Subject: Working model excavator for our show sites

Hello,

We run model building sites at fairs, with real sand and visitors at the edge. We need a radio-controlled tracked excavator at about 1:16, with a two-piece boom and a quick coupler, that digs all day instead of just looking the part. We expect to take ten a year.

It should swing 2.6 kg on the coupler, bucket included, right round at 600 mm from the slew centre without tipping. The bucket pin should reach 750 mm from that centre. The upper body must turn endlessly, one turn in 8 seconds or less. On its tracks it should do 0.1 m/s and climb a 20 degree ramp.

The ramp leads to our model low-loader, which takes 290 mm over the tracks and 390 mm of track length. Our bridge clears 280 mm at the cab roof. One person loads the van, so nothing lifted in one go may exceed 16 kg.

We already own the batteries: 11.1 V, 5 Ah lithium packs, 137 x 43 x 25 mm, with XT60 plugs. One pack should last 20 minutes of steady work. If the radio drops out, everything must stop and the arm must stay up. We also want a main switch that can be reached without tools.

The sites are indoors and the sand is dry. People who know the full-size machines will look closely, so no pipes or wires should show along the arm. We plan other fronts later, so the outer part of the arm must come off with hand tools.

The builder is a small model-engineering shop. It joins metal with a torch, and it won't make press tools for ten machines.

Regards

The designer's answer:

**1. What the load asks of each joint**

The payload is 2.6 × 9.81 = 25.5 N. At 600 mm from the slew axis it stands 591 mm from the boom foot, which makes 15 N m. The steel arm's own weight comes on top. I estimate 35 N m in all with the load out at 700 mm, to be confirmed on the first arm.

Pin distances of 327, 309 and 206 mm reach far enough. The joints stop 17 degrees short of straight, so the three links span 819 mm. With the foot 9 mm ahead of the axis, the coupler pin reaches 828 mm.

**2. Oil or screws in the arm**

The lift needs about 1,200 N at 14 mm/s, which is 17 W of output. Two electric screw rams would each need a motor of more than half that inside a tube about 18 mm across. One pump in the body can feed every joint through thin hoses, so oil wins. The bought gear pump gives 0.6 l/min at 3 MPa and relieves at 4 MPa.

Forces at 3 MPa and the shortest levers:

- Lift, two of 16 mm bore: 1,206 N × 31.6 mm = 38 N m.
- Upper boom, 12 mm bore: 339 N × 62 mm = 21 N m. The payload takes 14 N m with the base boom steep, and the arm's own weight uses part of the rest.
- Stick, 12 mm bore, pulling round an 8 mm rod: 188 N × 50 mm = 9.4 N m. The payload, 300 mm out, takes 7.7 N m.
- Bucket, 8 mm bore with a 4 mm rod: 113 N pulling, through rockers and a link. This one is to be tested.

Four rotary spools meter the oil, each turned 45 degrees either way by a micro servo. Opposed grooves keep the oil from pressing a spool to one side. The block is cast iron with ground bores, and the spools are hardened stainless steel.

**3. Keeping the lines out of sight**

Lift cylinders beside the boom would have longer levers, but their hoses would show. I lay them under the hood, where they push 40 mm levers that hang from the foot of the boom. The price is high force on a short lever. The eyes in front of the boom foot stay empty.

Six 3 mm hoses run inside the boxes of the arm, in waves that give slack at the joints. They come out on the left, close to the cylinder bases, and three of them run on beside the barrels to the glands. At the boom's splice 53 mm of them would lie open from above, so the head's back plate reaches over the gap and laps the base boom by 7 mm.

**4. A boom that parts**

Two 6 mm pins, 56 mm apart, join the head to the base boom. In digging, the lift cylinders can put more on the boom foot than the load does: at the relief valve's 4 MPa, 1,608 N × 40 mm = 64 N m. Even that gives 64 / 0.0565 = 1,130 N on a pin, or 20 MPa in double shear. A bolted flange would need screws inside the box, among the hoses.

The boxes are 1.5 mm mild steel. Aluminium would be lighter, but it is hard to braze cleanly with a torch. Just ahead of the foot, before the cover plates begin, two sides 30 mm deep carry the moment alone: 64 N m / 453 mm³ = 141 MPa, against a yield of 235 MPa. Oil trapped at 6 MPa behind a shut spool would make that about 210 MPa, so the relief valves still to come in the lift lines (section 9) must open well below 6 MPa. Fatigue there has still to be worked out.

**5. Motors inside the sprockets**

A ready gear motor of 28 x 71 mm would stick out 71 mm inboard of each track, open to knocks. Instead, a flat brushless motor sits under a cover 16 mm deep and drives three planetary stages inside the fixed spindle. A fourth stage turns the sprocket. The ratio is (1 + 66/18)³ × 54/18 = 305.

Each sprocket is rated at 2.3 N m. On a 27.3 mm pitch radius that is 84 N, or 168 N for both tracks. The ramp takes 180 N × sin 20° = 62 N, plus track friction. At 42 rpm and 170 mm a turn, the speed is 0.12 m/s.

The chain pulls the idler with 2 × 84 = 168 N, so the recoil spring is fitted at 250 N and does not yield in normal driving. A notched wheel, turned through a slot in the frame, sets the tension.

**6. Endless slewing**

A bolted crossed roller bearing, 35 x 95 x 15 mm, takes the tipping moment in one unit. The 60 rpm gear motor drives 114 teeth through 19, which gives 10 rpm and about 3 N m.

A battery in the undercarriage would avoid rotating contacts for travel, but it would add a second pack to charge. I use a six-way slip ring instead. Each way carries 5 A, and a travel motor peaks at 2.5 A.

**7. Ballast that lifts off**

The machine is estimated at 13 kg. Ballast built into the tail would put it over the 16 kg lift. The 4.7 kg counterweight is therefore separate. Its ledge slides under two keeper pins, which hold it while two screws go in. Without it the machine may travel, but not dig. So the end of the ledge presses a sealed switch on the deck, which closes the signal lead to the pump's controller. While the weight is missing, the lead is open and the pump stays off. The arm must therefore be folded in before the weight comes off. The end is left as cast, so the switch's lever is bent to suit each weight.

**8. Power and stopping**

The battery feeds a 20 A fuse, a 25 A switch and one control board. Pump, slew and travel together draw 5.5 + 0.7 + 3.7 = 9.9 A, so 5 Ah lasts 30 minutes. If the signal is lost, the motors stop and the spools centre. If the supply is cut, storage capacitors centre the spools.

**9. Making ten a year**

- Undercarriage and bucket: laser-cut brass, bent or rolled and soft-soldered. Tongues and slots locate the main plates.
- Arm boxes: laser-cut steel with fingers, silver-brazed, then zinc-plated. Most pin holes are reamed in line after brazing, because the heat moves them.
- Deck and cheeks: 4 and 6 mm aluminium, laser-cut, with their holes finished in a jig.
- Hood: galvanised steel, bent, soldered and painted.
- Cab, plinth, roof and battery tray: printed nylon, which needs no tool.
- Track shoes: investment-cast steel. At 108 a machine, milling the ribs would take too long.
- Counterweight: solid sand-cast iron, milled where it seats.
- Cylinders: turned brass with brazed caps and screwed glands. The thinnest wall is 0.5 mm, at the bucket barrel's thread. Trapped oil at 16 MPa gives 16 × 4.5 / 0.5 = 144 MPa there. The brazed cap is at the other end, so this end should stay hard; a pressure test must confirm it. Relief valves in all eight cylinder lines must cap the trapped pressure, at a setting still to be worked out.
- Bought: motors, pump, servos, bearings, slip ring, chain, fittings and electronics, except the control board.

**10. Assembly and service**

1. Solder the undercarriage, then fit recoil units, rollers and final drives.
2. Close the chains with a pin and rivet on the shoes.
3. Build up the deck with its slew bearing, set it on the undercarriage and screw it from below. The slip ring follows from below.
4. Pin on the base boom with its lift cylinders. Fit valve, electrics, cab and hood.
5. Add the head, upper boom, stick and coupler. Screw on the counterweight, without which the pump stays off, then fill and bleed.

Three screws from above free the hood, and the battery then slides out forward.

**11. Check against the brief**

- 2.6 kg at 600 mm: to be tested. Lift, upper boom and stick carry the payload on paper, but the last two have little left for the arm's own weight. I estimate 70 % of the tipping load at 700 mm over the side. The bucket linkage is not yet proven. Its moment over the whole stroke has to be worked out, and so has the arm's own weight at each joint.
- Reach 750 mm: met. The bucket pin lies 16 mm from the coupler pin, so it reaches at least 812 mm.
- Endless turning: met, with a slip ring for the leads to the tracks.
- One turn in 8 s: 6 s at the motor's rated speed; to be tested loaded.
- 0.1 m/s: met at rated speed, 0.12 m/s.
- 20 degree ramp: thrust is ample; grip is to be tested.
- 290 mm over the tracks: met, 256 mm.
- 390 mm track length: met, 350 mm, or 354 mm with the idler let right out.
- 280 mm at the cab roof: met, 246 mm.
- 16 kg a lift: 13 kg by estimate, to be weighed.
- Customer's battery: fits at its stated size, 43 x 25 mm in a tray 43.6 mm wide and 25.5 mm high above the pad. Used packs swell, so yours have to be measured. A change means three screws, which is slow on a show day.
- 20 minutes: 30 by calculation, to be tested.
- Radio loss: missed in part. The motors stop, but the arm sinks slowly past the spools, by an estimated 4 mm a minute. Travel and slew have no brakes, so the machine must not be parked on the ramp. Pilot-operated check valves between spools and relief valves must hold the arm, and the centred spools must drain the lines to them, or they may not shut. Spring-applied brakes must hold the travel and slew motors, with each travel brake released by its controller's signal, since all six ways of the slip ring are taken; room for valves and brakes has to be worked out.
- Main switch without tools: met, through the openings in side and roof.
- Hidden lines: missed in part. Next to nothing shows along the boxes from the side, nor at the splice from above. But they are open below the splice, and above and below at the joints, where the hoses can be seen. On the left three hoses run bare beside their barrels, the longest for about 140 mm. Sheet covers below the splice and on the barrels, and rubber gaiters at the joints, must hide them; their clearance in every pose has to be worked out.
- Removable front: met with hand tools, but its hoses must be undone and the oil bled again.
- Dry sand: to be tested. The open rear bay lets sand fall on the plug, the fuse and the ledge's switch, whose lever it could jam. Jammed shut, it would let the pump run without the counterweight. A lid over the bay, with the main switch still in reach, and a guard round the lever must keep the sand out.
- Ten a year without press tools: met.
- Digging all day: not shown. The heat in oil and motors, the wear and the boom foot's fatigue must be worked out, then tried in a full day's run.
- Two-piece boom and quick coupler: met, drawn at about 1:16. The bucket hooks in and two M3 screws lock it.

Two more trade-offs remain. The operator's eye is the only position sensor, and the glued cab roof covers the cab's screws.

The model that follows doesn't have the relief valves, check valves and brakes yet, nor the covers, gaiters, bay lid and lever guard still to come. The release waits until all of them are drawn in and tried under load, on the ramp and in every pose.

design.py (build123d, millimetres) builds the pieces and their assembly, and ends with product, the parts list, where each made piece names the folder of its shop programs. Its other words: bodies: what moves as one, the first standing still; joins: how the copies of a body hold; joints: a tree, each at 0 in the pose drawn; stops: copies that meet at the end of a range; loops: pins that close a linkage; couples: gears, screws, belts and cables; rolls: how it runs on the floor; springs: their two ends; cables: drawn only; order: each copy with the way it comes from, and how far; show: about six seconds of the product at work; along: threaded on before the wire is fixed; beside: lies by the product; yearly: how many are made in a year; spec: the ratings, loads, sizes and flows of such a product; drives: what moves each axis; tools: tool points with their payload; tolerances: datums, sizes and fits that matter, by piece. Part 1 of 5:

FILE: design.py
"""Radio-controlled crawler excavator, about 1:16, with a spliced two-piece boom and a quick coupler.

x runs along the boom, z up, the slew axis is the origin. Plates of the arm are drawn in their link's own
frame: u along the pin line, v square to it. A corner (x, y, r) of an outline is rounded with radius r.
"""
import math

from build123d import *


SHEET = 1.5  # boxes of the arm, track frames, body shell
PLATE = 2  # lugs, rails, doublers
THICK = 3  # splice, forks, rockers, webs
PIN_PLAY = 0.04  # running play, taken off each pin
END_PLAY = 0.2  # each side, between machined faces
SIDE_PLAY = 0.3  # each side, between bent or soldered plates
PIN_FLOAT = 0.4  # between a pin's grip and its clip
SEAM = 0.05  # gap that solder or glue fills round a seat
LEAD_IN = 0.3
TIGHT = 0.03  # interference of a pressed pin or bush
BEARING_TIGHT = 0.02
TAB_PLAY = 0.1  # round a finger in its notch or slot
PITCHES = {1.6: 0.35, 2: 0.4, 2.5: 0.45, 3: 0.5, 4: 0.7, 6: 1.0}  # ISO metric coarse
CLEAR = {1.6: 1.8, 2: 2.4, 2.5: 2.9, 3: 3.4, 4: 4.5}  # ISO 273 medium
CAP_HEADS = {1.6: (3, 1.5), 2: (3.8, 1.5), 2.5: (4.5, 2), 3: (5.5, 2.5), 4: (7, 3)}  # ISO 4762: head, key
SUNK = 2.24  # ISO 10642 head, in diameters
CLIPS = {4: (3.2, 7, 0.6), 5: (4, 9, 0.7), 6: (4, 9, 0.7), 8: (6, 12, 0.7)}  # DIN 6799 by pin: groove, outside, thickness
WASHERS = {2: (2.2, 5, 0.3), 5: (5.3, 10, 1), 6: (6.4, 12, 1.6)}  # ISO 7089

# Tracks. w is measured outward from a track's middle.
TRACK_Y = 103
LINK_PITCH, LINKS = 13.6, 54
CHAIN_Z = 8.5  # pin line above the floor
RAIL = 3.5  # running face above the pin line
RAIL_IN, RAIL_OUT = 4, 8  # inner and outer w of a rail
BUSH_D, CHAIN_PIN_D = 4.4, 2.4
SHOE_W = 50
SHOE_L = 12.8
SHOE_T = 1.4
GROUSER = 2.2  # height of a shoe's ribs
SHOE_SEAT = 4.9  # from the pin line
GROUSER_PITCH = 5.1
GROUSER_ROOT = 1.5
GROUSER_TIP = 1.2
RIVET_D = 1.6
RIVET_HEAD = 2.4
CLOSING_LINK = 22  # its pin is driven out to open the chain
RIVET_PITCH = 5.1
RIVET_SPAN = 12
SPROCKET = (141.5, 38)
SPROCKET_TEETH = 25
SPROCKET_TIP = 29.5  # radius
SPROCKET_T = 4
WHEEL_R = LINK_PITCH / 2 / math.sin(2 * math.pi / SPROCKET_TEETH)  # two teeth to a link
IDLER = (-137.8, 37)
IDLER_TREAD = 45.8
IDLER_FLANGE = 49
IDLER_W = 16
IDLER_BORE = 8
ROLLER_X = [-5 + side * x for side in (-1, 1) for x in (17.5, 52, 77.5, 103)[::side]]
ROLLER_D = 15
ROLLER_FLANGE = 17
ROLLER_HUB = 6.5
ROLLER_Z = CHAIN_Z + RAIL + ROLLER_D / 2
CARRIER_X = (-93, -2.5, 88)
CARRIER_Z = 67
CARRIER_D = 14
SAG = 6  # of the chain between two carriers
AXLE_D = 4
FRAME_X = 107  # half length of a track frame
FRAME_HALF = 14
FRAME_LOW = 23
FRAME_TOP = 57
AXLE_GRIP = 2 * (FRAME_HALF + PLATE)
FRAME_SLOT = (-40, 43)
RAIL_LOW = 21.5
RAIL_TOP = 25.5
GUIDE_END = -160
GUIDE_TAIL = -66
RAIL_END = 102
STEP_X = (-79, 81)
STEP_L = 32
STEP_LOW = 41
STEP_OUT = 7
STEP_T = 1
STEP_TEETH = 12
PAD_TOP = STEP_LOW - 0.5  # of the plates under the steps
POST_T = 4
POST_W = 9
POST_LOW = 49
RECOIL = 3
TAKE_UP = 4  # the idler can be let out so far as the chain wears
FORK_T = 8
FORK_BACK = -105
FORK_TONGUE = (8, 6)  # centres the spring
SEAT_X = -74
SEAT_T = 5
SEAT_EARS = (27, 40)  # they bear in notches of the frame's walls
SEAT_SCREW_W = 5
STUD_L, STUD_IN_WHEEL = 50, 10
TENSIONER_D = 18  # a screwdriver turns it through the slot in the frame
TENSIONER_T = 4
TENSIONER_NOTCHES = 10
SPRING_D = 17  # 17.4 N/mm, 250 N as fitted, against 168 N from the drive
SPRING_WIRE = 2.5
SPRING_COILS = 7.5
SPRING_FREE = 45.5
SPRING_L = SEAT_X - FORK_BACK

# Final drive, along w
HUB_D = 40
HUB_SCREWS = 16
HUB_CIRCLE = 36
HUB_FACE = 20.5
BRACKET_T = 4
DROP_R = 20.5  # the drop-shaped motor cover: head, tail, and between them
DROP_TAIL = 9
DROP_L = 49.5
COVER_DEPTH = 16
TENON_H = 14  # of the frame's end, in the drive bracket
COVER_SCREWS = [(-24, 11.5), (-24, -11.5)]
BEARING_IN = 25  # 6705
BEARING_OUT = 32
BEARING_W = 4
BEARING_AT = (-8, 2)
CIRCLIP_ROOT, CIRCLIP_GROOVE = 24, 1.3  # for a snap ring SW 25, which has no lugs
SPINDLE_FLANGE = 35
SPINDLE_CIRCLE = 30
SPINDLE_END = 9
SPINDLE_BORE = 22.3
SPINDLE_WALL = 4  # at its end
DRUM_END = 9.5
RING_END = 16.5
HUB_FLANGE = 18
TRAVEL_MODULE = 0.5
SUN_TEETH = 18
RING_TEETH = 54
PLANET_W = 7
PLANET_PIN = 4
PLANET_R = TRAVEL_MODULE * SUN_TEETH
TRAVEL_SHAFT = 4
TRAVEL_FLAT = 3.5
OUTPUT_BUSH = 8
STAGES = 3  # planetary stages inside the spindle, packed with grease; with the hub's own stage they give 305 : 1
STAGE_MODULE = 0.3
STAGE_SUN = 18
STAGE_PLANET = 24
STAGE_RING = STAGE_SUN + 2 * STAGE_PLANET
STAGE_R = STAGE_MODULE * (STAGE_SUN + STAGE_PLANET) / 2
STAGE_W = 3.5
STAGE_PLAY = 0.15
STAGE_DISC, STAGE_DISC_T = 18.6, 2.5
STAGE_PIN, STAGE_PIN_L = 3, 6
STAGE_STUB, STAGE_FLAT = 3, 2.6
GEARBOX_FLANGE = 1.5  # lies between spindle and bracket
GEARBOX_COLLAR = 23.4
GEARBOX_END = 3
MOTOR_PLATE, MOTOR_PLATE_T = 21, 2.5
MOTOR_FACE = -FRAME_HALF - MOTOR_PLATE_T
TRAVEL_MOTOR_D = 23  # outrunner 1806
TRAVEL_MOTOR_L = 15
TRAVEL_MOTOR_SHAFT = 2
TRAVEL_CIRCLE = 12
TRAVEL_DRIVER, TRAVEL_DRIVER_SIZE = (22, 68), (24, 12, 5)  # on the floor of the centre frame
BACKLASH = 0.12  # in modules

# Centre frame and slew
CENTRE_X = 65
CENTRE_TOP = 74
CENTRE_LOW = 38
LEG_IN = 33  # half the gap between two legs
WEB_X = 61.5
WEB_TABS = (40, 60)  # in slots of the floor
CENTRE_HALF = TRACK_Y - FRAME_HALF
CENTRE_ARCH = [(-106, FRAME_TOP), (-88, FRAME_TOP), (-61, CENTRE_TOP - PLATE), (61, CENTRE_TOP - PLATE), (88, FRAME_TOP), (106, FRAME_TOP)]
WEB_HOLE, GROMMET_HOLE = (76, 46), 6  # motor leads
SLEW_Z = CENTRE_TOP + THICK
SLEW_BORE = 35  # crossed roller bearing
SLEW_OD = 95
SLEW_H = 15
SLEW_RACE = 66
SLEW_INNER = 45
SLEW_OUTER = 83
SLEW_HOLES = 8
SLEW_TEETH = 114
PINION_TEETH = 19
SLEW_MODULE = 1
SLEW_BACKLASH = 0.25  # in modules
SLEW_SKIRT = 108
SLEW_GAP = 72
TEETH_Z = 89
TEETH_W = 6
SLEW_TOP = 98
PINION_ANGLE = 37 * 360 / SLEW_TEETH
PINION_R = SLEW_MODULE * (SLEW_TEETH + PINION_TEETH) / 2
SLEW_MOTOR_D = 28
SLEW_MOTOR_L = 71
SLEW_SHAFT = 6
SLEW_FLAT = 5.5
SLEW_BOSS = 16
SLEW_CIRCLE = 22
SET_SCREW_Z, HUB_PILOT = 98.5, 24
SLIP_D = 22
SLIP_FLANGE = 44
SLIP_FLANGE_T = 2.4
SLIP_CIRCLE = 35
SLIP_ROTOR = 7.8
SLIP_L = 26
ROTOR_SLEEVE = (7.5, 12.5, 5)  # rubber, by which the hub turns the rotor
HUB_BORE = 12.2  # the plugs of the rotor's leads pass it

# Upper body
DECK_Z, DECK_T = 102, 4
DECK_TOP = DECK_Z + DECK_T
TAIL = -203
BODY_HALF = 100
SKIRT_Z = 101
ROOF_Z = 183
HOOD_R = 3.5
INSIDE = BODY_HALF - SHEET
BOX_Y = -50  # inner wall of the stepped box
WELL_X = -45  # the well in the hood behind the boom
WELL_Y = 30
HOOD_FRONT = -11
DECK_FRONT = 60
STEP_LINE = [(84, SKIRT_Z), (84, 113), (75, 143), (-2, 143), (-2, ROOF_Z - SHEET)]
STEP_TABS = [(1, 6, 12), (1, 19, 25), (2, 7, 20), (2, 30, 59), (2, 66, 72), (3, 7, 14), (3, 23, 30)]  # leg, from, to
SIDE_WINDOW, ROOF_WINDOW = (-195.5, -98, 123, 175), (-193, -123, -86, 88)
DOOR_X = (-104, -44)
DOOR_Z = 115.5
HANDLES = [(-115.5, 147), (-34, 147)]
SKIRT_HOLES = [(x, z) for x in (-69.5, -89.5, -181) for z in (105, 108.5)] + [(-52.5, 120.5), (-97, 120.5)]
SIDE_SEAMS = [(-95.5, ROOF_Z - 1), (-2, 141)]  # x, top
STEP_OPENING = (6.5, 13, -93, -83)  # up the sloping front, and y
SCRIBE = 0.6  # width of the door lines
TAIL_BEAM = 8  # stiffens the roof behind the open bay
SHELL_PLAY = 0.4  # round the deck
BLOCK = (24, 10, 8)  # screw blocks of the shell, reached from above
BLOCK_REACH = BLOCK[0] - BLOCK[1] / 2
BLOCKS = [((-188, BLOCK_REACH - INSIDE), -90), ((-188, INSIDE - BLOCK_REACH), 90), ((27, BOX_Y + BLOCK[1] / 2), 180)]  # screw, heading
CHEEK_IN = 29.5
CHEEK_T = 6
CHEEK_SCREWS = (-190, -135, -88, -30, 12, 48)
CHEEK_Y = CHEEK_IN + CHEEK_T / 2
LUG = (68, 111)  # the empty eyes in front of the boom foot
LUG_R = 9
LUG_Y = 17
LUG_TOP = 128
LUG_SCREWS = (44, 54)
APRON = (39, 58)
LEAD_NOTCH = (-72, -44)  # the leads pass under the cheeks here
CAB_IN = 39
CAB_BACK = -10
CAB_LOW = 115
CAB_TOP = 235
CAB_WALL = 3
CAB_SCREWS = (15, 70)
CAB_Y = (CAB_IN + BODY_HALF) / 2
CAB_SIDE = [(CAB_BACK, CAB_LOW), (113, CAB_LOW), (120, 146, 90), (113, 195, 90), (97, CAB_TOP, 15), (CAB_BACK, CAB_TOP, 6)]
CAB_DOOR = [(39, 120, 2), (108, 120, 2), (113, 147, 70), (106, 194, 70), (92, 229, 12), (39, 229, 6)]
CAB_QUARTER = [(-5, 147, 3), (32, 145, 7), (32, 229, 6), (-5, 229, 5)]
CAB_RIGHT = [(-5, 169, 3), (27, 169, 6), (52, 157, 8), (86, 125, 5), (111, 138, 3), (113, 156, 30), (106, 194, 70), (92, 229, 12), (-5, 229, 5)]
CAB_PANEL = [(36, 146), (36, 129), (29, 122.5), (-7, 128)]
CAB_CLIPS = (7, 70)
ROOF_H = 12
ROOF_FRONT = 110
ROOF_CREST = 78
ROOF_EAVE = 3  # none at the back, where the shell lifts past

# Oil supply and electrics
VALVE = (-78, 152)  # rear face and spool height
VALVE_L = 30
VALVE_W = 72
VALVE_H = 20
SPOOL_Y = (-21, -7, 7, 21)  # bucket, stick, lift, adjusting
SPOOL_D = 8
SPOOL_L = 26
SPOOL_PLAY = 0.005  # the bores are ground to suit their spools
SPOOL_WAIST = 5
SPOOL_GROOVE, GROOVE_DEPTH = 1.5, 1
SPOOL_LAP = 1.3  # how far a groove reaches past its work port
SPOOL_TURN = 45  # degrees each way
SPOOL_SEAL = 2.5  # behind the tank gallery: it passes no hole on its way in
SPOOL_DRAIN = 2
TANK_WAY = 7  # the galleries and the work ports, from the rear face
PUMP_WAY = 17
WORK_WAYS = (12, 22)
WORK_HOLE = 1.5
BORE_CAP_L = 2.5
CHECK_VALVE_L = 16
SPOOL_COLLAR = 11
SPOOL_COLLAR_T = 1.5
SPOOL_HUB = 9
SPOOL_HUB_L = 6
SPOOL_SCREW = -4.2
SERVO_L = 22.8  # micro servo
SERVO_W = 12.2
SERVO_AXIS = 6.1
SERVO_HOLES = (-8.6, 19.2)
SERVO_EAR = 2.5
SERVO_SPLINE = 4.8
SERVO_SOCKET = SERVO_SPLINE + 0.1
MOUNT_DEPTH = 14.5
MOUNT_FLOOR = 3
MOUNT_SCREWS = [(-14, 4.5), (14, 4.5)]
KEY_HOLE = 2.2  # hole for a 0.9 mm key
TANK = (-108, 69)
TANK_D = 58
TANK_BORE = 53
TANK_H = 62
TANK_FLOOR = 8
LID_T = 2
LID_PLUG = 8
TANK_OUTLET = (-35, 11)  # angle, height
RETURN_AT = (5, -16)
FILLER_AT = (-21, 0)  # under the opening in the roof
FOOT_SCREWS = 18
PUMP = (-54, 81)
PUMP_D = 30
PUMP_H = 22
PUMP_PORTS = [(-85, 6), (-115, 16)]  # angle, height
BATTERY, BATTERY_SIZE = (0.5, -75), (137, 43, 25)  # with the shell off, it slides out forward
TRAY_X = (-97, 45, 69)  # back, end of the roof, end of the walls
TRAY_WALL = 1.4
TRAY_PANEL = 2.2
TRAY_SCREWS = (-44, -14)
TRAY_FOOT_Y = -45.5
TRAY_ROOF = 2.5
BATTERY_PAD = (*BATTERY_SIZE[:2], 2)  # foam, on which the battery lies
BATTERY_PLAY = 0.5  # under the tray's roof
BATTERY_STOP = (15, 30, 5)  # foam in the shell, which presses the battery against the tray's rib
TRAY_TOP = DECK_TOP + BATTERY_PAD[2] + BATTERY_SIZE[2] + BATTERY_PLAY + TRAY_ROOF
BOARD = (-42, -73.5)
BOARD_SIZE = (66, 48)
BOARD_T = 1.6
BOARD_HOLES = (59, 41)
BOARD_HOLE = 2.7
BOARD_LIFT = 5
SWITCH_Z = 165
SWITCH_HOLE = (28.5, 22)  # for a rocker switch 31 x 25
SOCKETS = {"supply": (27, -6), "pump": (28, 9.5), "slew": (4, 19), "right travel": (12.8, 17), "left travel": (20.6, 17),
           "receiver": (-3, 17), "throttle": (-6.6, 17),
           **{f"servo {k + 1}": (-21 + 3.6 * k, 17) for k in range(4)}}  # their middles, from the board's
RECEIVER = (-150, -14)
RECEIVER_SIZE = (40, 22, 11)
PUMP_DRIVER = (-66, 0)
PUMP_DRIVER_SIZE = (17, 32, 6)
PLUG = (-150, -62)  # plug, fuse and switch are reached through the openings in side and roof
PLUG_SIZE = (24, 16, 8)
PLUG_FOOT = 2
PLUG_SCREWS = [(-7, -11.5), (-7, 11.5)]
FUSE = (-120, -88)
FUSE_SIZE = (20, 14, 18)
LEDGE_SWITCH = (-167, 13)  # the end of the counterweight's ledge presses its lever
LEDGE_SWITCH_SIZE = (10, 20, 6.4)
LEDGE_SWITCH_HOLES = [(2, -4.75), (2, 4.75)]

FOOT, FOOT_PIN = (9, 155), 8
BOOM_L, BOOM_ANGLE = 327, 70
UPPER_L, UPPER_ANGLE = 309, 29
STICK_L, STICK_ANGLE = 206, 11
MAIN_PIN = 6
EYE_PIN = 5
CAP_PIN = 4
BUSHES = {8: 14, 6: 10, 5: 8}  # outside of a bush, by its pin

BOOM_WIDTH = [(-14, 29), (16, 29), (82, 22.5), (270, 22.5)]  # u, half width
BOOM_BACK = [(-14, 12.5), (178, 18), (266, 12.5)]
BOOM_BELLY = [(-14, -13.5), (80, -23.5), (227, -48.5)]
BOOM_END = [(269, -7.5), (258.5, -33.5), (246, -42), (245, -55), (236.5, -56, 2)]
CROSS_HOLE, TONGUE_SCREWS = (206, -17.5), [(243.5, 6.5), (229, -40), (184, 9), (173, -26.5)]
SPLICE_PINS = [(276, 6), (256.5, -47)]
SPLICE = [(276, 14.5), (288, 12.5, 4), (292.6, 5.5, 3), (269.6, -55, 4), (259, -55.6), (252, -40), (260, -34.5, 6), (271, -7, 6), (269, 1)]
LEVER = 40  # the lift cylinders push here, below the foot pin
LEVER_ANGLE = -135
LEVER_T = 4
LEVER_HUB = 24
LEVER_DOWEL, LEVER_DOWEL_R = 2, 9.5  # clocks lever, pad and side plate for brazing
BACK_TABS = [(40, 52), (120, 132), (210, 222)]  # fingers of the side plates in the cover plates, brazed flush
BELLY_TABS = [(40, 52), (130, 142)]
HEAD_HALF = BOOM_WIDTH[-1][1] - SHEET + SIDE_PLAY
PAD_T = BOOM_WIDTH[0][1] - SHEET - HEAD_HALF  # between lever and side plate
HEAD_BACK = [(287.5, 14), (BOOM_L, 11.5)]
HEAD_FRONT = [(329, -10), (303, -39), (291.3, -69.5)]
HEAD_FRONT_R = 50
ADJUST_ROD = (284.5, -66.5)  # rod pin of the adjusting cylinder

UPPER_WIDTH = [(16, 23), (86, 23), (243, 16.5), (256, 16.5)]
UPPER_TOP = [(16, 15.8), (256, 11.3)]
UPPER_BELLY = [(64, -34), (115, -31.5), (256, -17.8)]
UPPER_HOLES = [(55, 12.5), (73, 12.3)]
UPPER_TOP_TABS = [(100, 112), (160, 172), (225, 237)]
UPPER_BELLY_TABS = [(92, 104), (150, 162), (232, 241)]
ROOT_PLATE = [(-1, 12.4), (27, 17.5, 20), (46.7, 16), (82, -31), (59.5, -40.5), (38, -25.5, 60), (11.8, -15.5), (-4.7, -11.5)]
DOUBLER = [(0, 9.3), (31, 9.7, 3), (58, -20.5, 2), (-2, -9.1)]
FORK = [(246.3, 12.4), (254, 12), (256, 14.7), (276, 16.3, 60), (311, 8.2), (311.5, -8.1), (285.6, -17.5, 60), (258.7, -21), (255, -17.3),
        (246.5, -18)]
STICK_BASE = (56, 28)  # base pin of the stick cylinder
ADJUST_BASE = (183, -36)  # base pin of the adjusting cylinder
ADJUST_LUG_IN = 13.5
STICK_LUG_TABS = [(24, 32), (53, 61)]  # fingers of the lugs
ADJUST_LUG_TABS = [(175, 183), (205, 213)]

STICK_HALF, NOSE_T = 13, 1
STICK_TOP = [(-71.5, 36.8), (-46, 55.2), (186, 9.9)]
STICK_BELLY = [(0, -11.3), (STICK_L, -7)]
STICK_HEEL = [STICK_TOP[0], (-35, 7)]
STICK_TOP_TABS = [(-64, -55), (40, 52), (140, 152)]
STICK_BELLY_TABS = [(70, 82), (140, 152)]
HEEL_TABS = [(-49, -42)]
HEEL_LUG_TABS = [(-65, -55)]
BUCKET_LUG_TABS = [(-38, -30), (-8, 0)]
HEEL_PIN, BUCKET_BASE = (-72, 25), (-4, 60)
ROCKER_FOOT = (173.5, 4)
ROCKER_TOP = (132, 35)
LINK_PIN = (175.5, 24)
ROCKER_BOSS = 13
LINK_BOSS = 12
LINK_WAIST = 8.5
LINK_FORK = 7.5
LINKAGE_IN = STICK_HALF + NOSE_T + 0.3
COUPLER_SPAN = math.dist(LINK_PIN, (STICK_L, 0))
HOOK, LOCK = (-5, 15), (-50, 12.5)  # the bucket's pin and its locking screws, from the nose pin
LOCK_HOLE = 3.2

# Cylinders, measured along the rod from the base pin: barrel, bore, rod
LARGE, SMALL = (14, 12, 8), (10, 8, 4)
LIFT = (18, 16, 8)
PRESSURE, RELIEF = 3, 4  # MPa: at work, and at the relief valve
CAP_TAIL = 6.5
CAP_PORT = 13
CAP_END = 16
CAP_SPIGOT = 3
GLAND_WALL = 2
GLAND_RING = (20, -4, -1.5)  # on the adjusting cylinder's gland: diameter, from, to
GLAND_SKIRT = 8
GLAND_L = 10
GLAND_ROOM = 4
GLAND_PITCH = 0.5
GLAND_THREAD = 3.4
GLAND_RELIEF = 1.2
NOSE_L, NOSE_STEP = 3.8, 0.8  # the barrel's plain end, under the root of its thread, on which the seal sits
BARREL_THREAD = 4.5
SKIRT_SEAL = -1.9
PORT_FACE, BLEED_FACE = 6, 5  # spot faces
BLEED_RING = (2, 4, 0.5)  # copper
ROD_SEAL = 7
PLUG_SEAL = 6.6
PLUG_L, PLUG_SPIGOT = 9, 4  # the small cylinder's flush gland
PLUG_D = 11  # 1 over the barrel, for the port's thread
PLUG_THREAD, PLUG_RELIEF = 9, 0.9
PLUG_PORT = 3
PISTON_L = 6
PISTON_COLLAR = 3
ROD_THREAD = 6
ROD_RELIEF = 1.8
ROD_END = {LIFT: 4, LARGE: 4, SMALL: 3}  # threads of piston and eye
EYE_R = 5.5
EYE_T = 8
EYE_L = 10
EYE_THREAD = 7
SEAL_W, SEAL_DEPTH = 1.4, 0.8  # groove for a 1 mm O-ring
LIFT_BASE, LIFT_Y = (-107.5, 127), 12.8  # under the hood, on a pin through both cheeks
# Barrel's end, stroke. The stick's piston stops it before the curled bucket reaches the adjusting cylinder.
BARRELS = {"lift": (73, 47), "adjusting": (107, 81.5), "stick": (172, 107), "bucket": (119, 89.5)}
STICK_LUG_IN, BUCKET_LUG_IN, HEEL_LUG_IN = LARGE[0] / 2 + SIDE_PLAY, SMALL[0] / 2 + SIDE_PLAY, EYE_T / 2 + SIDE_PLAY

# Bucket, in the coupler's frame
BUCKET_W = 120
BUCKET_T = 0.8
BUCKET_TEETH = 5
TOOTH_PITCH = 27
BUCKET_SHELL = [(-12, 26), (-104, 26), (-104, 120), (32, 154)]
BUCKET_RADII = (34, 62)
BUCKET_MOUTH = [(38, 143), (-3, 116, 80), (-11, 40, 30)]
BUCKET_INSIDE = BUCKET_W / 2 - BUCKET_T
BACK_L = 56  # the plate inside, under the ears
LIP_L, LIP_OUT, LIP_BEVEL = 22, 5, 15  # the cutting edge: inside the shell, beyond it, degrees
BUCKET_AT = (-90, 300)

# Counterweight: x across, y up from its foot, z rearward from its front face
WEIGHT_H = ROOF_Z - SKIRT_Z
WEIGHT_DEPTH = 42
WEIGHT_FLANK = 29
WEIGHT_BACK = 70  # half width
WEIGHT_CHAMFER = 6
WEIGHT_DRAFT = 1.5  # degrees
WEIGHT_STOCK = 3  # for milling
WEIGHT_GAP = 1  # from the shell
WEIGHT_GROOVE = (31, 33, 1)  # round its back: from, to, depth
LEDGE = (-27, 27, DECK_TOP - SKIRT_Z, 12.5)  # lies on the deck between the cheeks
LEDGE_L = 30
KEEPER, KEEPER_D, KEEPER_L = (-180, 115.8), 4, 16  # pins in the cheeks, which hold the ledge down until it is screwed
LEDGE_SCREWS = [(x, LEDGE[2], -13) for x in (-16, 16)]
WEIGHT_AT = (-190, 180)

UP, DOWN, AHEAD, BACK, LEFT, RIGHT = (0, 0, 1), (0, 0, -1), (1, 0, 0), (-1, 0, 0), (0, 1, 0), (0, -1, 0)
FROM_FACE = (Align.CENTER, Align.CENTER, Align.MIN)
SIDES = (-1, 1)


def polar(r, angle, centre=(0, 0)):
    return (centre[0] + r * math.cos(math.radians(angle)), centre[1] + r * math.sin(math.radians(angle)))


def heading(a, b):
    return math.degrees(math.atan2(b[1] - a[1], b[0] - a[0]))


def outline(corners):
    """The face within these corners."""
    ends = []
    for before, corner, after in zip(corners[-1:] + corners[:-1], corners, corners[1:] + corners[:1]):
        at = Vector(*corner[:2])
        back, on = (Vector(*before[:2]) - at).normalized(), (Vector(*after[:2]) - at).normalized()
        half, r = math.radians(back.get_angle(on)) / 2, corner[2] if len(corner) > 2 else 0
        ends.append((at + back * r / math.tan(half), at + (back + on).normalized() * (r / math.sin(half) - r), at + on * r / math.tan(half))
                    if r else (at,))
    edges = []
    for this, following in zip(ends, ends[1:] + ends[:1]):
        edges += [Edge.make_three_point_arc(*this)] if len(this) == 3 else []
        edges.append(Edge.make_line(this[-1], following[0]))
    face = Face(Wire(edges))
    return face if face.normal_at().Z > 0 else -face


def beside(line, by):
    """The line moved to its left."""
    ways = [heading(a, b) for a, b in zip(line, line[1:])]
    turns = [(b - a + 180) % 360 - 180 for a, b in zip(ways[:1] + ways, ways + ways[-1:])]
    return [polar(by / math.cos(math.radians(turn / 2)), way + turn / 2 + 90, p) for p, way, turn in zip(line, ways[:1] + ways, turns)], turns


def strip(line, t, radii=None):
    """Edge view of a bent sheet that lies to the left of the line (t < 0: to its right); radii are inside the bends."""
    other, turns = beside(line, t)
    inner = [0, *(radii or [abs(t)] * (len(line) - 2)), 0]
    near = [(*p, r and r + abs(t) * (turn * t > 0)) for p, r, turn in zip(line, inner, turns)]
    far = [(*p, r and r + abs(t) * (turn * t < 0)) for p, r, turn in zip(other, inner, turns)]
    return outline(near + far[::-1])


def on_line(line, u):
    a, b = next(((a, b) for a, b in zip(line, line[1:]) if u <= b[0]), line[-2:])
    return (u, a[1] + (b[1] - a[1]) * (u - a[0]) / (b[0] - a[0]))


def stretch(line, start, end):
    return [on_line(line, start), *(p for p in line if start < p[0] < end), on_line(line, end)]


def tabs(line, t, spans, play=0):
    """Fingers on a plate's edge, through the sheet that lies to the left of this line."""
    return [strip(stretch(line, start - play, end + play), t) for start, end in spans]


def both_sides(line):
    return outline(line + [(u, -half) for u, half in line[::-1]])


def box(x0, x1, y0, y1, r=0):
    return outline([(x0, y0, r), (x1, y0, r), (x1, y1, r), (x0, y1, r)])


def scribed(lines):
    """Engraved lines that run along the axes."""
    return [box(min(a[0], b[0]) - SCRIBE / 2, max(a[0], b[0]) + SCRIBE / 2, min(a[1], b[1]) - SCRIBE / 2, max(a[1], b[1]) + SCRIBE / 2)
            for line in lines for a, b in zip(line, line[1:])]


def gear(module, teeth, thinner=BACKLASH / 2, tip=1, root=1.25):
    """Involute teeth of 20 degrees, one on +x; each flank is an arc through three points of the curve."""
    pitch = module * teeth / 2
    base = pitch * math.cos(math.radians(20))
    involute = lambda r: math.tan(a := math.acos(min(base / r, 1))) - a
    half = lambda r: math.degrees((math.pi / 2 - thinner) / teeth + involute(pitch) - involute(r))
    low, high = pitch - root * module, pitch + tip * module
    flank = [max(base, low), (max(base, low) + high) / 2, high]
    edges = []
    for k in range(teeth):
        at = 360 * k / teeth
        rise, fall = [polar(r, at - half(r)) for r in flank], [polar(r, at + half(r)) for r in flank[::-1]]
        start, end, following = polar(low, at - half(low)), polar(low, at + half(low)), polar(low, at + 360 / teeth - half(low))
        edges += [Edge.make_line(start, rise[0])] if low < base else []
        edges += [Edge.make_three_point_arc(*rise), Edge.make_line(rise[-1], fall[0]), Edge.make_three_point_arc(*fall)]
        edges += [Edge.make_line(fall[-1], end)] if low < base else []
        edges.append(Edge.make_line(end, following))
    return Face(Wire(edges))


def aim(at, way, x=None):
    """A place whose z points this way."""
    return Location(Plane(at, x_dir=x or (AHEAD if abs(way[0]) < 1e-6 else UP), z_dir=way))


def drill(d, depth, way, *points):
    with Locations(*[aim(p, way) for p in points]):
        Cylinder(d / 2, depth, align=FROM_FACE, mode=Mode.SUBTRACT)


def tap(d, depth, way, *points):
    """A blind thread, and its core hole two pitches further."""
    drill(d, depth, way, *points)
    drill(d - PITCHES[d], depth + 2 * PITCHES[d], way, *points)


def countersink(d, depth, way, *points):
    drill(CLEAR[d], depth, way, *points)
    with Locations(*[aim(p, way) for p in points]):
        Cone(SUNK * d / 2, 0, SUNK * d / 2, align=FROM_FACE, mode=Mode.SUBTRACT)


def discs(d, *points, mode=Mode.ADD):
    with Locations(*points):
        Circle(d / 2, mode=mode)


def holes(d, *points):
    discs(d, *points, mode=Mode.SUBTRACT)


def circle_of(d, count, start=0, z=None):
    return [polar(d / 2, start + 360 * k / count) + (() if z is None else (z,)) for k in range(count)]


def half_section(*corners):
    """(diameter, z) corners, as the face that is revolved about z."""
    return Plane.XZ * outline([(d / 2, z) for d, z in corners])


def groove(d, root, z):
    """Corners of an O-ring groove about z, in rising order."""
    return [(d, z - SEAL_W / 2), (root, z - SEAL_W / 2), (root, z + SEAL_W / 2), (d, z + SEAL_W / 2)]


def against(way):
    return tuple(-v for v in way)


def outward(p):
    return tuple(Vector(*p[:2]).normalized())


def inward(p):
    return against(outward(p))


def link_frame(at, angle, y=0):
    return Location((at[0], y, at[1]), (0, -angle, 0))


def spot(frame, uv, y=0):
    return tuple((frame * Pos(uv[0], y, uv[1])).position)


def flat(frame, uv):
    return spot(frame, uv)[::2]


def way_in(frame, angle):
    return tuple(Vector(spot(frame, polar(1, angle))) - frame.position)


BOOM = link_frame(FOOT, BOOM_ANGLE)
UPPER = link_frame(flat(BOOM, (BOOM_L, 0)), UPPER_ANGLE)
STICK = link_frame(flat(UPPER, (UPPER_L, 0)), STICK_ANGLE)
COUPLER = STICK * link_frame((STICK_L, 0), heading(LINK_PIN, (STICK_L, 0)))
ROCKER = STICK * link_frame(ROCKER_FOOT, heading(ROCKER_FOOT, ROCKER_TOP))
LINK = STICK * link_frame(ROCKER_TOP, heading(ROCKER_TOP, LINK_PIN))
LEVER_PIN, LEVER_KEY = polar(LEVER, LEVER_ANGLE), polar(LEVER_DOWEL_R, LEVER_ANGLE)
PINION = polar(PINION_R, PINION_ANGLE)


def chain_pins():
    """Pin centres of a track: round the sprocket, over the carriers with a sag between them, round the idler."""
    crest, hollow, top = 40, 120, CARRIER_Z + CARRIER_D / 2 + RAIL + 0.6
    wheels = [(*SPROCKET, WHEEL_R)]
    for x, following in zip(CARRIER_X[::-1], CARRIER_X[-2::-1] + (None,)):
        wheels.append((x, top - crest, crest))
        wheels += [((x + following) / 2, top - SAG + hollow, -hollow)] if following is not None else []
    wheels += [(*IDLER, WHEEL_R), (ROLLER_X[0] - 9, CHAIN_Z + crest, crest), (ROLLER_X[-1] + 9, CHAIN_Z + crest, crest)]
    ways = [heading(a, b) - math.degrees(math.asin((b[2] - a[2]) / math.dist(a[:2], b[:2]))) for a, b in zip(wheels, wheels[1:] + wheels[:1])]
    path = []
    for wheel, come, go in zip(wheels, ways[-1:] + ways[:-1], ways):
        wrap = (go - come) % 360 if wheel[2] > 0 else -((come - go) % 360)
        path += [polar(wheel[2], come - 90 + wrap * k / 200, wheel[:2]) for k in range(201)]
    pins = [path[0]]
    for a, b in zip(path, path[1:] + path[:1]):
        while len(pins) < LINKS and math.dist(pins[-1], b) >= LINK_PITCH:
            off = math.radians(heading(a, pins[-1]) - heading(a, b))
            along, across = math.dist(a, pins[-1]) * math.cos(off), math.dist(a, pins[-1]) * math.sin(off)
            pins.append(polar(along + math.sqrt(LINK_PITCH**2 - across**2), heading(a, b), a))
    return pins


CHAIN_PINS = chain_pins()
CHAIN_LINKS = [link_frame(a, heading(a, b)) for a, b in zip(CHAIN_PINS, CHAIN_PINS[1:] + CHAIN_PINS[:1])]


# Standard parts


def make_cap_screw(d, length):
    head, key = CAP_HEADS[d]
    with BuildPart() as screw:
        revolve(half_section((0, -length), (0.76 * d, -length), (d, 0.12 * d - length), (d, 0), (head, 0), (head, 0.9 * d), (head - 0.2 * d, d),
                             (0, d)), Axis.Z)
        with BuildSketch(Plane.XY.offset(d)):
            RegularPolygon(key / 2, 6, major_radius=False)
        extrude(amount=-0.55 * d, mode=Mode.SUBTRACT)
    return screw.part


def make_sunk_screw(d, length):
    with BuildPart() as screw:
        revolve(half_section((0, -length), (0.8 * d, -length), (d, 0.1 * d - length), (d, (1 - SUNK) * d / 2), (SUNK * d, 0), (0, 0)), Axis.Z)
        with BuildSketch():
            RegularPolygon(0.32 * d, 6, major_radius=False)
        extrude(amount=-0.44 * d, mode=Mode.SUBTRACT)
    return screw.part


def make_set_screw(d, length):
    with BuildPart() as screw:
        revolve(half_section((0, -length), (0.76 * d, -length), (d, 0.12 * d - length), (d, 0), (0, 0)), Axis.Z)
        with BuildSketch():
            RegularPolygon(d / 4, 6, major_radius=False)
        extrude(amount=-0.5 * d, mode=Mode.SUBTRACT)
    return screw.part


def make_tapping_screw():
    with BuildPart() as screw:
        revolve(half_section((0, -6.5), (0.4, -6.5), (2.2, -4.7), (2.2, 0), (4.2, 0), (4.2, 1), (2.8, 1.8), (0, 1.8)), Axis.Z)
        with BuildSketch(Plane.XY.offset(1.8)):
            Rectangle(2.2, 0.5)
            Rectangle(0.5, 2.2)
        extrude(amount=-0.9, mode=Mode.SUBTRACT)
    return screw.part


def make_sleeve(bore, outside, length, edge=0):
    """Washers, spacers, bushes, bearing rings."""
    with BuildPart() as sleeve:
        Cylinder(outside / 2, length, align=FROM_FACE)
        drill(bore, length, UP, (0, 0, 0))
        if edge:
            chamfer(sleeve.edges().filter_by(GeomType.CIRCLE), edge)
    return sleeve.part


def make_clip(root, outside, t):
    with BuildPart() as clip:
        with BuildSketch():
            Circle(outside / 2)
            holes(root, (0, 0))
            add(outline([(0, -0.42 * root), (0.3 * root, -0.42 * root), (outside, -0.7 * root), (outside, 0.7 * root), (0.3 * root, 0.42 * root),
                         (0, 0.42 * root)]), mode=Mode.SUBTRACT)
        extrude(amount=t)
    return clip.part


def make_circlip():
    with BuildPart() as clip:  # snap ring SW 25, 1.5 x 1.2
        with BuildSketch():
            Circle(CIRCLIP_ROOT / 2 + 1.5)
            holes(CIRCLIP_ROOT, (0, 0))
            add(box(10, 16, -1, 1), mode=Mode.SUBTRACT)
        extrude(amount=1.2)
    return clip.part


def make_stud(d, length):
    with BuildPart() as stud:
        Cylinder(d / 2, length, align=(Align.CENTER, Align.CENTER, Align.MAX))
    return stud.part


def make_o_ring(bore, cord=1):
    with BuildPart() as ring:
        Torus((bore + cord) / 2, cord / 2)
    return ring.part


def make_grommet():
    with BuildPart() as grommet:
        revolve(half_section((4, -2.7), (9, -2.7), (9, -THICK / 2), (GROMMET_HOLE, -THICK / 2), (GROMMET_HOLE, THICK / 2), (9, THICK / 2), (9, 2.7),
                             (4, 2.7)), Axis.Z)
    return grommet.part


def make_dowel(d, length):
    with BuildPart() as dowel:
        Cylinder(d / 2, length, align=FROM_FACE)
        chamfer(dowel.edges().filter_by(GeomType.CIRCLE), 0.1 * d)
    return dowel.part


ELBOW_THREAD, ELBOW_BARB = 2.5, 7


def make_elbow(d, barbs=(0,)):
    """Swivel nipple for a hose of the thread's diameter, with a captive sealing ring; the barbs stand at these angles to x."""
    body = d + 2
    with BuildPart() as elbow:
        revolve(half_section((0, -ELBOW_THREAD), (d, -ELBOW_THREAD), (d, 0), (body, 0), (body, body), (0, body)), Axis.Z)
        with BuildSketch(Plane.XY.offset(body)):
            RegularPolygon(body / 2, 6)
        extrude(amount=1.2)
        with Locations(*[aim((0, 0, body / 2), (*polar(1, angle), 0), UP) for angle in barbs]):
            Cylinder((d - 1) / 2, ELBOW_BARB, align=FROM_FACE)
        drill(d - 1.5, ELBOW_THREAD + body / 2 + 0.9, UP, (0, 0, -ELBOW_THREAD))
        for angle in barbs:
            drill(d - 1.8, ELBOW_BARB, (*polar(1, angle), 0), (0, 0, body / 2))
    return elbow.part


def make_block(length, width, height, r=1.5):
    """Bought units in a plain case or shrink sleeve."""
    with BuildPart() as block:
        Box(length, width, height, align=FROM_FACE)
        fillet(block.edges().filter_by(Axis.X), r)
    return block.part


def make_pin(d, grip):
    root, _, t = CLIPS[d]
    shank, start, end = d - PIN_PLAY, grip + PIN_FLOAT, grip + PIN_FLOAT + t + 0.05
    with BuildPart() as pin:
        revolve(half_section((0, -0.8), (d + 2.5, -0.8), (d + 2.5, 0), (shank, 0), (shank, start), (root, start), (root, end), (shank, end),
                             (shank, end + 0.6), (shank - 2 * LEAD_IN, end + 1.2), (0, end + 1.2)), Axis.Z)
    return pin.part


# Undercarriage


def make_track_frame():
    inner = FRAME_HALF - SHEET
    with BuildPart() as frame:
        with BuildSketch(Plane.YZ):
            add(strip([(-inner, FRAME_LOW), (-inner, FRAME_TOP - SHEET), (inner, FRAME_TOP - SHEET), (inner, FRAME_LOW)], SHEET))
        extrude(amount=FRAME_X, both=True)
        with BuildSketch(Plane.XZ):
            with Locations(FRAME_SLOT):
                SlotOverall(9, 5)
            add(box(SEAT_X - TAB_PLAY, SEAT_X + SEAT_T + TAB_PLAY, FRAME_LOW, SEAT_EARS[1] + SIDE_PLAY))
        extrude(amount=FRAME_HALF, both=True, mode=Mode.SUBTRACT)
        drill(CLEAR[2.5], SHEET, DOWN, *[(SEAT_X + SEAT_T / 2, s * SEAT_SCREW_W, FRAME_TOP) for s in SIDES])
    return frame.part


def make_frame_end():
    with BuildPart() as end:
        with BuildSketch(Plane.YZ):
            add(box(-FRAME_HALF, FRAME_HALF, FRAME_LOW, FRAME_TOP, 1))
            add(box(-FRAME_HALF - BRACKET_T, -FRAME_HALF, SPROCKET[1] - TENON_H / 2, SPROCKET[1] + TENON_H / 2))
        extrude(amount=THICK / 2, both=True)
    return end.part


def make_roller_rail():
    with BuildPart() as rail:
        with BuildSketch(Plane.XZ):
            add(box(GUIDE_END, RAIL_END, RAIL_LOW, RAIL_TOP))
            discs(8, *[(x, ROLLER_Z) for x in ROLLER_X])
            holes(AXLE_D, *[(x, ROLLER_Z) for x in ROLLER_X])
        extrude(amount=PLATE / 2, both=True)
    return rail.part


def make_idler_guide():
    with BuildPart() as guide:
        with BuildSketch(Plane.XZ):
            add(outline([(GUIDE_END, RAIL_TOP), (GUIDE_TAIL, RAIL_TOP), (GUIDE_TAIL, PAD_TOP), (4 - FRAME_X, PAD_TOP, 1), (4 - FRAME_X, FRAME_TOP - 1),
                         (GUIDE_END + 8, FRAME_TOP - 1), (GUIDE_END, FRAME_TOP - 9)]))
            with Locations((IDLER[0] + (RECOIL - TAKE_UP) / 2 - 0.1, IDLER[1])):
                SlotCenterToCenter(RECOIL + TAKE_UP, AXLE_D + 0.2, mode=Mode.SUBTRACT)
        extrude(amount=PLATE / 2, both=True)
    return guide.part


def make_step_pad():
    with BuildPart() as pad:
        with BuildSketch(Plane.XZ):
            add(box(-STEP_L / 2, STEP_L / 2, RAIL_TOP, PAD_TOP))
        extrude(amount=PLATE / 2, both=True)
    return pad.part


def make_step():
    with BuildPart() as step:
        with BuildSketch(Plane.YZ):
            add(strip([(0, STEP_LOW), (0, FRAME_TOP + 1), (STEP_OUT, FRAME_TOP + 1)], -STEP_T))
        extrude(amount=STEP_L / 2, both=True)
        with BuildSketch(Plane.XZ):
            add(box(-7.5, 7.5, STEP_LOW - 2, FRAME_TOP - 5, 1.5))
        extrude(amount=-STEP_T, mode=Mode.SUBTRACT)
        with BuildSketch(Plane.XY.offset(FRAME_TOP + 1)):  # the tread's toothed edge
            with Locations((0, STEP_OUT)):
                with GridLocations(STEP_L / STEP_TEETH, 1, STEP_TEETH, 1):
                    RegularPolygon(0.9, 4)
        extrude(amount=-STEP_T, mode=Mode.SUBTRACT)
    return step.part


def make_carrier_post():
    with BuildPart() as post:
        with BuildSketch(Plane.XZ):
            add(box(-POST_W / 2 - 1, POST_W / 2 + 1, POST_LOW, CARRIER_Z + POST_W / 2, 2))
            holes(AXLE_D, (0, CARRIER_Z))
        extrude(amount=POST_T / 2, both=True)
    return post.part


def drop(inset=0):
    """Outline of the motor cover, about the sprocket's axis."""
    lean = math.degrees(math.asin((DROP_R - DROP_TAIL) / DROP_L))
    with BuildSketch() as face:
        discs(2 * (DROP_R - inset), (0, 0))
        discs(2 * (DROP_TAIL - inset), (-DROP_L, 0))
        add(outline([polar(r - inset, s * (90 + lean), (x, 0)) for s, x, r in ((1, 0, DROP_R), (1, -DROP_L, DROP_TAIL), (-1, -DROP_L, DROP_TAIL),
                (-1, 0, DROP_R))]))
    return face.sketch.face()


def make_drive_bracket():
    with BuildPart() as bracket:
        with BuildSketch():
            add(drop())
            holes(GEARBOX_COLLAR + 0.3, (0, 0))
            add(box(-GEARBOX_COLLAR / 2 - 3, 0, -2.5, 2.5, 1), mode=Mode.SUBTRACT)  # for the motor's leads
            add(box(FRAME_X - SPROCKET[0] - TAB_PLAY, FRAME_X - SPROCKET[0] + THICK + TAB_PLAY, -TENON_H / 2 - TAB_PLAY, TENON_H / 2 + TAB_PLAY),
                mode=Mode.SUBTRACT)
            holes(CLEAR[2.5], *circle_of(SPINDLE_CIRCLE, 4, 45))
            holes(2, *COVER_SCREWS)
        extrude(amount=BRACKET_T)
    return bracket.part


def make_motor_cover():
    with BuildPart() as cover:
        with BuildSketch():
            add(drop())
        extrude(amount=COVER_DEPTH)
        with BuildSketch() as room:
            add(drop(SHEET))
            holes(7, *COVER_SCREWS)
            fillet([v for v in room.vertices() if min(math.dist((v.X, v.Y), p) for p in COVER_SCREWS) < 4], 2.2)
            add(box(-DROP_L - DROP_TAIL - 1, -DROP_L, -2.5, 2.5))  # way in for the lead
        extrude(amount=COVER_DEPTH - SHEET, mode=Mode.SUBTRACT)
        drill(CLEAR[2], COVER_DEPTH, UP, *[(*p, 0) for p in COVER_SCREWS])
    return cover.part


def make_centre_top():
    with BuildPart() as top:
        with BuildSketch(Plane.YZ):
            add(strip(CENTRE_ARCH, PLATE))
        extrude(amount=CENTRE_X, both=True)
        for s in SIDES:  # the gap between two legs
            with BuildSketch(Plane(Location((0, s * CENTRE_ARCH[3][0], CENTRE_ARCH[3][1]), (s * heading(*CENTRE_ARCH[3:5]), 0, 0)))):
                add(box(-LEG_IN, LEG_IN, s * 12.5, s * 70, 5))
            extrude(amount=15, both=True, mode=Mode.SUBTRACT)
        drill(ROTOR_SLEEVE[1] + 1.5, PLATE, DOWN, (0, 0, CENTRE_TOP))
        drill(CLEAR[4], PLATE, DOWN, *circle_of(SLEW_OUTER, SLEW_HOLES, 0, CENTRE_TOP))
        drill(2, PLATE, DOWN, *circle_of(SLIP_CIRCLE, 3, 0, CENTRE_TOP))
    return top.part


def make_centre_web():
    with BuildPart() as web:
        with BuildSketch(Plane.YZ):
            add(outline([(-CENTRE_HALF, CENTRE_LOW), (CENTRE_HALF, CENTRE_LOW), (CENTRE_HALF, FRAME_TOP), CENTRE_ARCH[4], (*CENTRE_ARCH[3], PLATE),
                         (*CENTRE_ARCH[2], PLATE), CENTRE_ARCH[1], (-CENTRE_HALF, FRAME_TOP)]))
            add([box(*sorted(s * y for y in WEB_TABS), CENTRE_LOW - PLATE, CENTRE_LOW) for s in SIDES])
            holes(GROMMET_HOLE, *[(s * WEB_HOLE[0], WEB_HOLE[1]) for s in SIDES])
        extrude(amount=THICK / 2, both=True)
    return web.part


def make_centre_floor():
    with BuildPart() as floor:
        with BuildSketch():
            add(box(-CENTRE_X, CENTRE_X, -CENTRE_HALF, CENTRE_HALF))
            holes(SLEW_OD, (0, 0))  # way for the key to the slew screws
            with GridLocations(2 * WEB_X, sum(WEB_TABS), 2, 2):
                Rectangle(THICK + 2 * TAB_PLAY, WEB_TABS[1] - WEB_TABS[0] + 2 * TAB_PLAY, mode=Mode.SUBTRACT)
        extrude(amount=PLATE)
    return floor.part


def make_bearing_seat():
    with BuildPart() as seat:
        with BuildSketch():
            Circle(SLEW_SKIRT / 2)
            holes(SLEW_GAP, (0, 0))
            holes(CLEAR[4], *circle_of(SLEW_OUTER, SLEW_HOLES))
        extrude(amount=THICK)
    return seat.part


def make_track_roller():
    end, flange = FRAME_HALF - SIDE_PLAY, RAIL_OUT + 0.4
    half = [(8.5, RAIL_IN - 0.4), (ROLLER_D, RAIL_IN - 0.4), (ROLLER_D, flange), (ROLLER_FLANGE, flange), (ROLLER_FLANGE, flange + 3),
            (ROLLER_HUB, flange + 3), (ROLLER_HUB, end), (AXLE_D, end)]
    with BuildPart() as roller:
        revolve(half_section(*[(d, -z) for d, z in half[::-1]], *half), Axis.Z)
    return roller.part


def make_carrier_roller():
    end = FRAME_HALF - SIDE_PLAY
    with BuildPart() as roller:
        revolve(half_section((AXLE_D, -end), (CARRIER_D, -end), (CARRIER_D, end - 2), (CARRIER_D - 2, end - 1), (8, end - 1), (8, end),
                             (AXLE_D, end)), Axis.Z)
    return roller.part


def make_idler():
    half = [(IDLER_FLANGE, RAIL_IN - 0.4), (IDLER_TREAD, RAIL_IN - 0.4), (IDLER_TREAD, IDLER_W / 2 - 0.5), (IDLER_TREAD - 1, IDLER_W / 2),
            (IDLER_BORE + 2 * LEAD_IN - TIGHT, IDLER_W / 2), (IDLER_BORE - TIGHT, IDLER_W / 2 - LEAD_IN)]
    with BuildPart() as idler:
        revolve(half_section(*[(d, -z) for d, z in half[::-1]], *half), Axis.Z)
    return idler.part


def make_idler_fork():
    outer, inner, tip, throat = FRAME_HALF - SIDE_PLAY, IDLER_W / 2 + END_PLAY, IDLER[0] - 5, IDLER[0] + IDLER_FLANGE / 2 + 2
    end = FORK_BACK + FORK_TONGUE[0]
    half = [(throat, inner, 1.5), (tip, inner), (tip, outer), (FORK_BACK - 7.5, outer), (FORK_BACK, SPRING_D / 2 + 0.5),
            (FORK_BACK, FORK_TONGUE[1] / 2, 1.3), (end, FORK_TONGUE[1] / 2, 1)]
    with BuildPart() as fork:
        with BuildSketch():
            add(outline(half + [(x, -y, *r) for x, y, *r in half[::-1]]))
        extrude(amount=FORK_T / 2, both=True)
        drill(AXLE_D, 2 * outer, LEFT, (IDLER[0], -outer, 0))
        drill(3, end - throat, BACK, (end, 0, 0))
    return fork.part


def make_spring_seat():
    half, ear, top = FRAME_HALF - SHEET - 0.2, FRAME_HALF - 0.2, FRAME_TOP - SHEET
    side = [(ear, SEAT_EARS[0]), (ear, SEAT_EARS[1]), (half, SEAT_EARS[1]), (half, top, 2)]
    with BuildPart() as seat:
        with BuildSketch(Plane.YZ):
            add(outline(side + [(-y, *rest) for y, *rest in side[::-1]]))
            holes(CLEAR[3], (0, IDLER[1]))
        extrude(amount=SEAT_T)
        tap(2.5, 5.5, DOWN, *[(SEAT_T / 2, s * SEAT_SCREW_W, top) for s in SIDES])
    return seat.part


TENSIONER_L = FRAME_SLOT[0] + TENSIONER_T / 2 - SEAT_X - SEAT_T
TENSIONER_THREAD = STUD_IN_WHEEL + RECOIL + 2


def tensioner_notch():
    return outline([(6.5, -1.3, 1.2), (14, -1.3), (14, 1.3), (6.5, 1.3, 1.2)])

def make_tensioner(notched=True):
    """The nut on the recoil stud, with a notched wheel behind the frame's slot."""
    wheel = TENSIONER_L - TENSIONER_T
    with BuildPart() as nut:
        revolve(half_section((0, 0), (8, 0), (8, wheel), (TENSIONER_D, wheel), (TENSIONER_D, TENSIONER_L), (0, TENSIONER_L)), Axis.Z)
        if notched:
            with BuildSketch(Plane.XY.offset(wheel)):
                with PolarLocations(0, TENSIONER_NOTCHES):
                    add(tensioner_notch())
            extrude(amount=TENSIONER_T, mode=Mode.SUBTRACT)
            tap(3, TENSIONER_THREAD, UP, (0, 0, 0))
    return nut.part


def make_track_chain():
    """Cranked links with bush and pin; each has four rivets for its shoe."""
    ear, middle = RAIL - 0.2, (RAIL_IN + RAIL_OUT) / 2
    with BuildPart() as link:
        for s in SIDES:
            with BuildSketch(Plane.XZ.offset(s * middle)):
                add(outline([(2.9, SHOE_SEAT), (2.9, ear + 0.3), (ear + 0.3, ear - 0.4), (ear + 0.3, -RAIL), (LINK_PITCH - ear - 0.3, -RAIL),
                             (LINK_PITCH - ear - 0.3, ear - 0.4), (LINK_PITCH - 2.9, ear + 0.3), (LINK_PITCH - 2.9, SHOE_SEAT)]).mirror(Plane.XZ))
                for k in SIDES:
                    add(box(LINK_PITCH / 2 + k * 1.3 - 0.9, LINK_PITCH / 2 + k * 1.3 + 0.9, -2.6, 0.4), mode=Mode.SUBTRACT)
            extrude(amount=(RAIL_OUT - RAIL_IN) / 2, both=True)
            for x, toward, y in ((0, 1, RAIL_IN + 0.95), (LINK_PITCH, -1, RAIL_OUT - 0.95)):
                with BuildSketch(Plane.XZ.offset(s * y)):
                    discs(2 * ear, (x, 0))
                    add(box(x, x + toward * (ear + 0.6), -ear + 0.6, ear))
                extrude(amount=0.95, both=True)
        Cylinder(BUSH_D / 2, 2 * RAIL_IN, rotation=(90, 0, 0))
        Cylinder(CHAIN_PIN_D / 2, 2 * RAIL_OUT + 1, rotation=(90, 0, 0))
        with Locations((LINK_PITCH / 2, 0, -SHOE_SEAT)):
            with GridLocations(RIVET_PITCH, RIVET_SPAN, 2, 2):
                Cylinder(RIVET_D / 2, SHOE_T, align=(Align.CENTER, Align.CENTER, Align.MAX))
                with Locations((0, 0, -SHOE_T)):
                    Cone(RIVET_D / 2, RIVET_HEAD / 2, 0.6, align=(Align.CENTER, Align.CENTER, Align.MAX))
    with BuildPart() as chain:
        with Locations(*CHAIN_LINKS):
            add(link.part)
        drill(CHAIN_PIN_D, 2 * RAIL_OUT + 2, LEFT, spot(CHAIN_LINKS[CLOSING_LINK], (0, 0), -RAIL_OUT - 1))
    return chain.part


def make_track_shoe(rivet_holes=True):
    with BuildPart() as shoe:
        with BuildSketch(Plane.XZ):
            grouser = [(GROUSER_ROOT / 2, SHOE_T, 0.5), (GROUSER_TIP / 2, SHOE_T + GROUSER, 0), (-GROUSER_TIP / 2, SHOE_T + GROUSER, 0),
                       (-GROUSER_ROOT / 2, SHOE_T, 0.5)]
            add(outline([(-SHOE_L / 2, SHOE_T), (-SHOE_L / 2, 0), (SHOE_L / 2, 0), (SHOE_L / 2, SHOE_T),
                         *[(k * GROUSER_PITCH + x, z, r) for k in (1, 0, -1) for x, z, r in grouser]]))
        extrude(amount=SHOE_W / 2, both=True)
        if rivet_holes:
            drill(RIVET_D, SHOE_T, UP, *[(a * RIVET_PITCH / 2, b * RIVET_SPAN / 2, 0) for a in SIDES for b in SIDES])
    return shoe.part
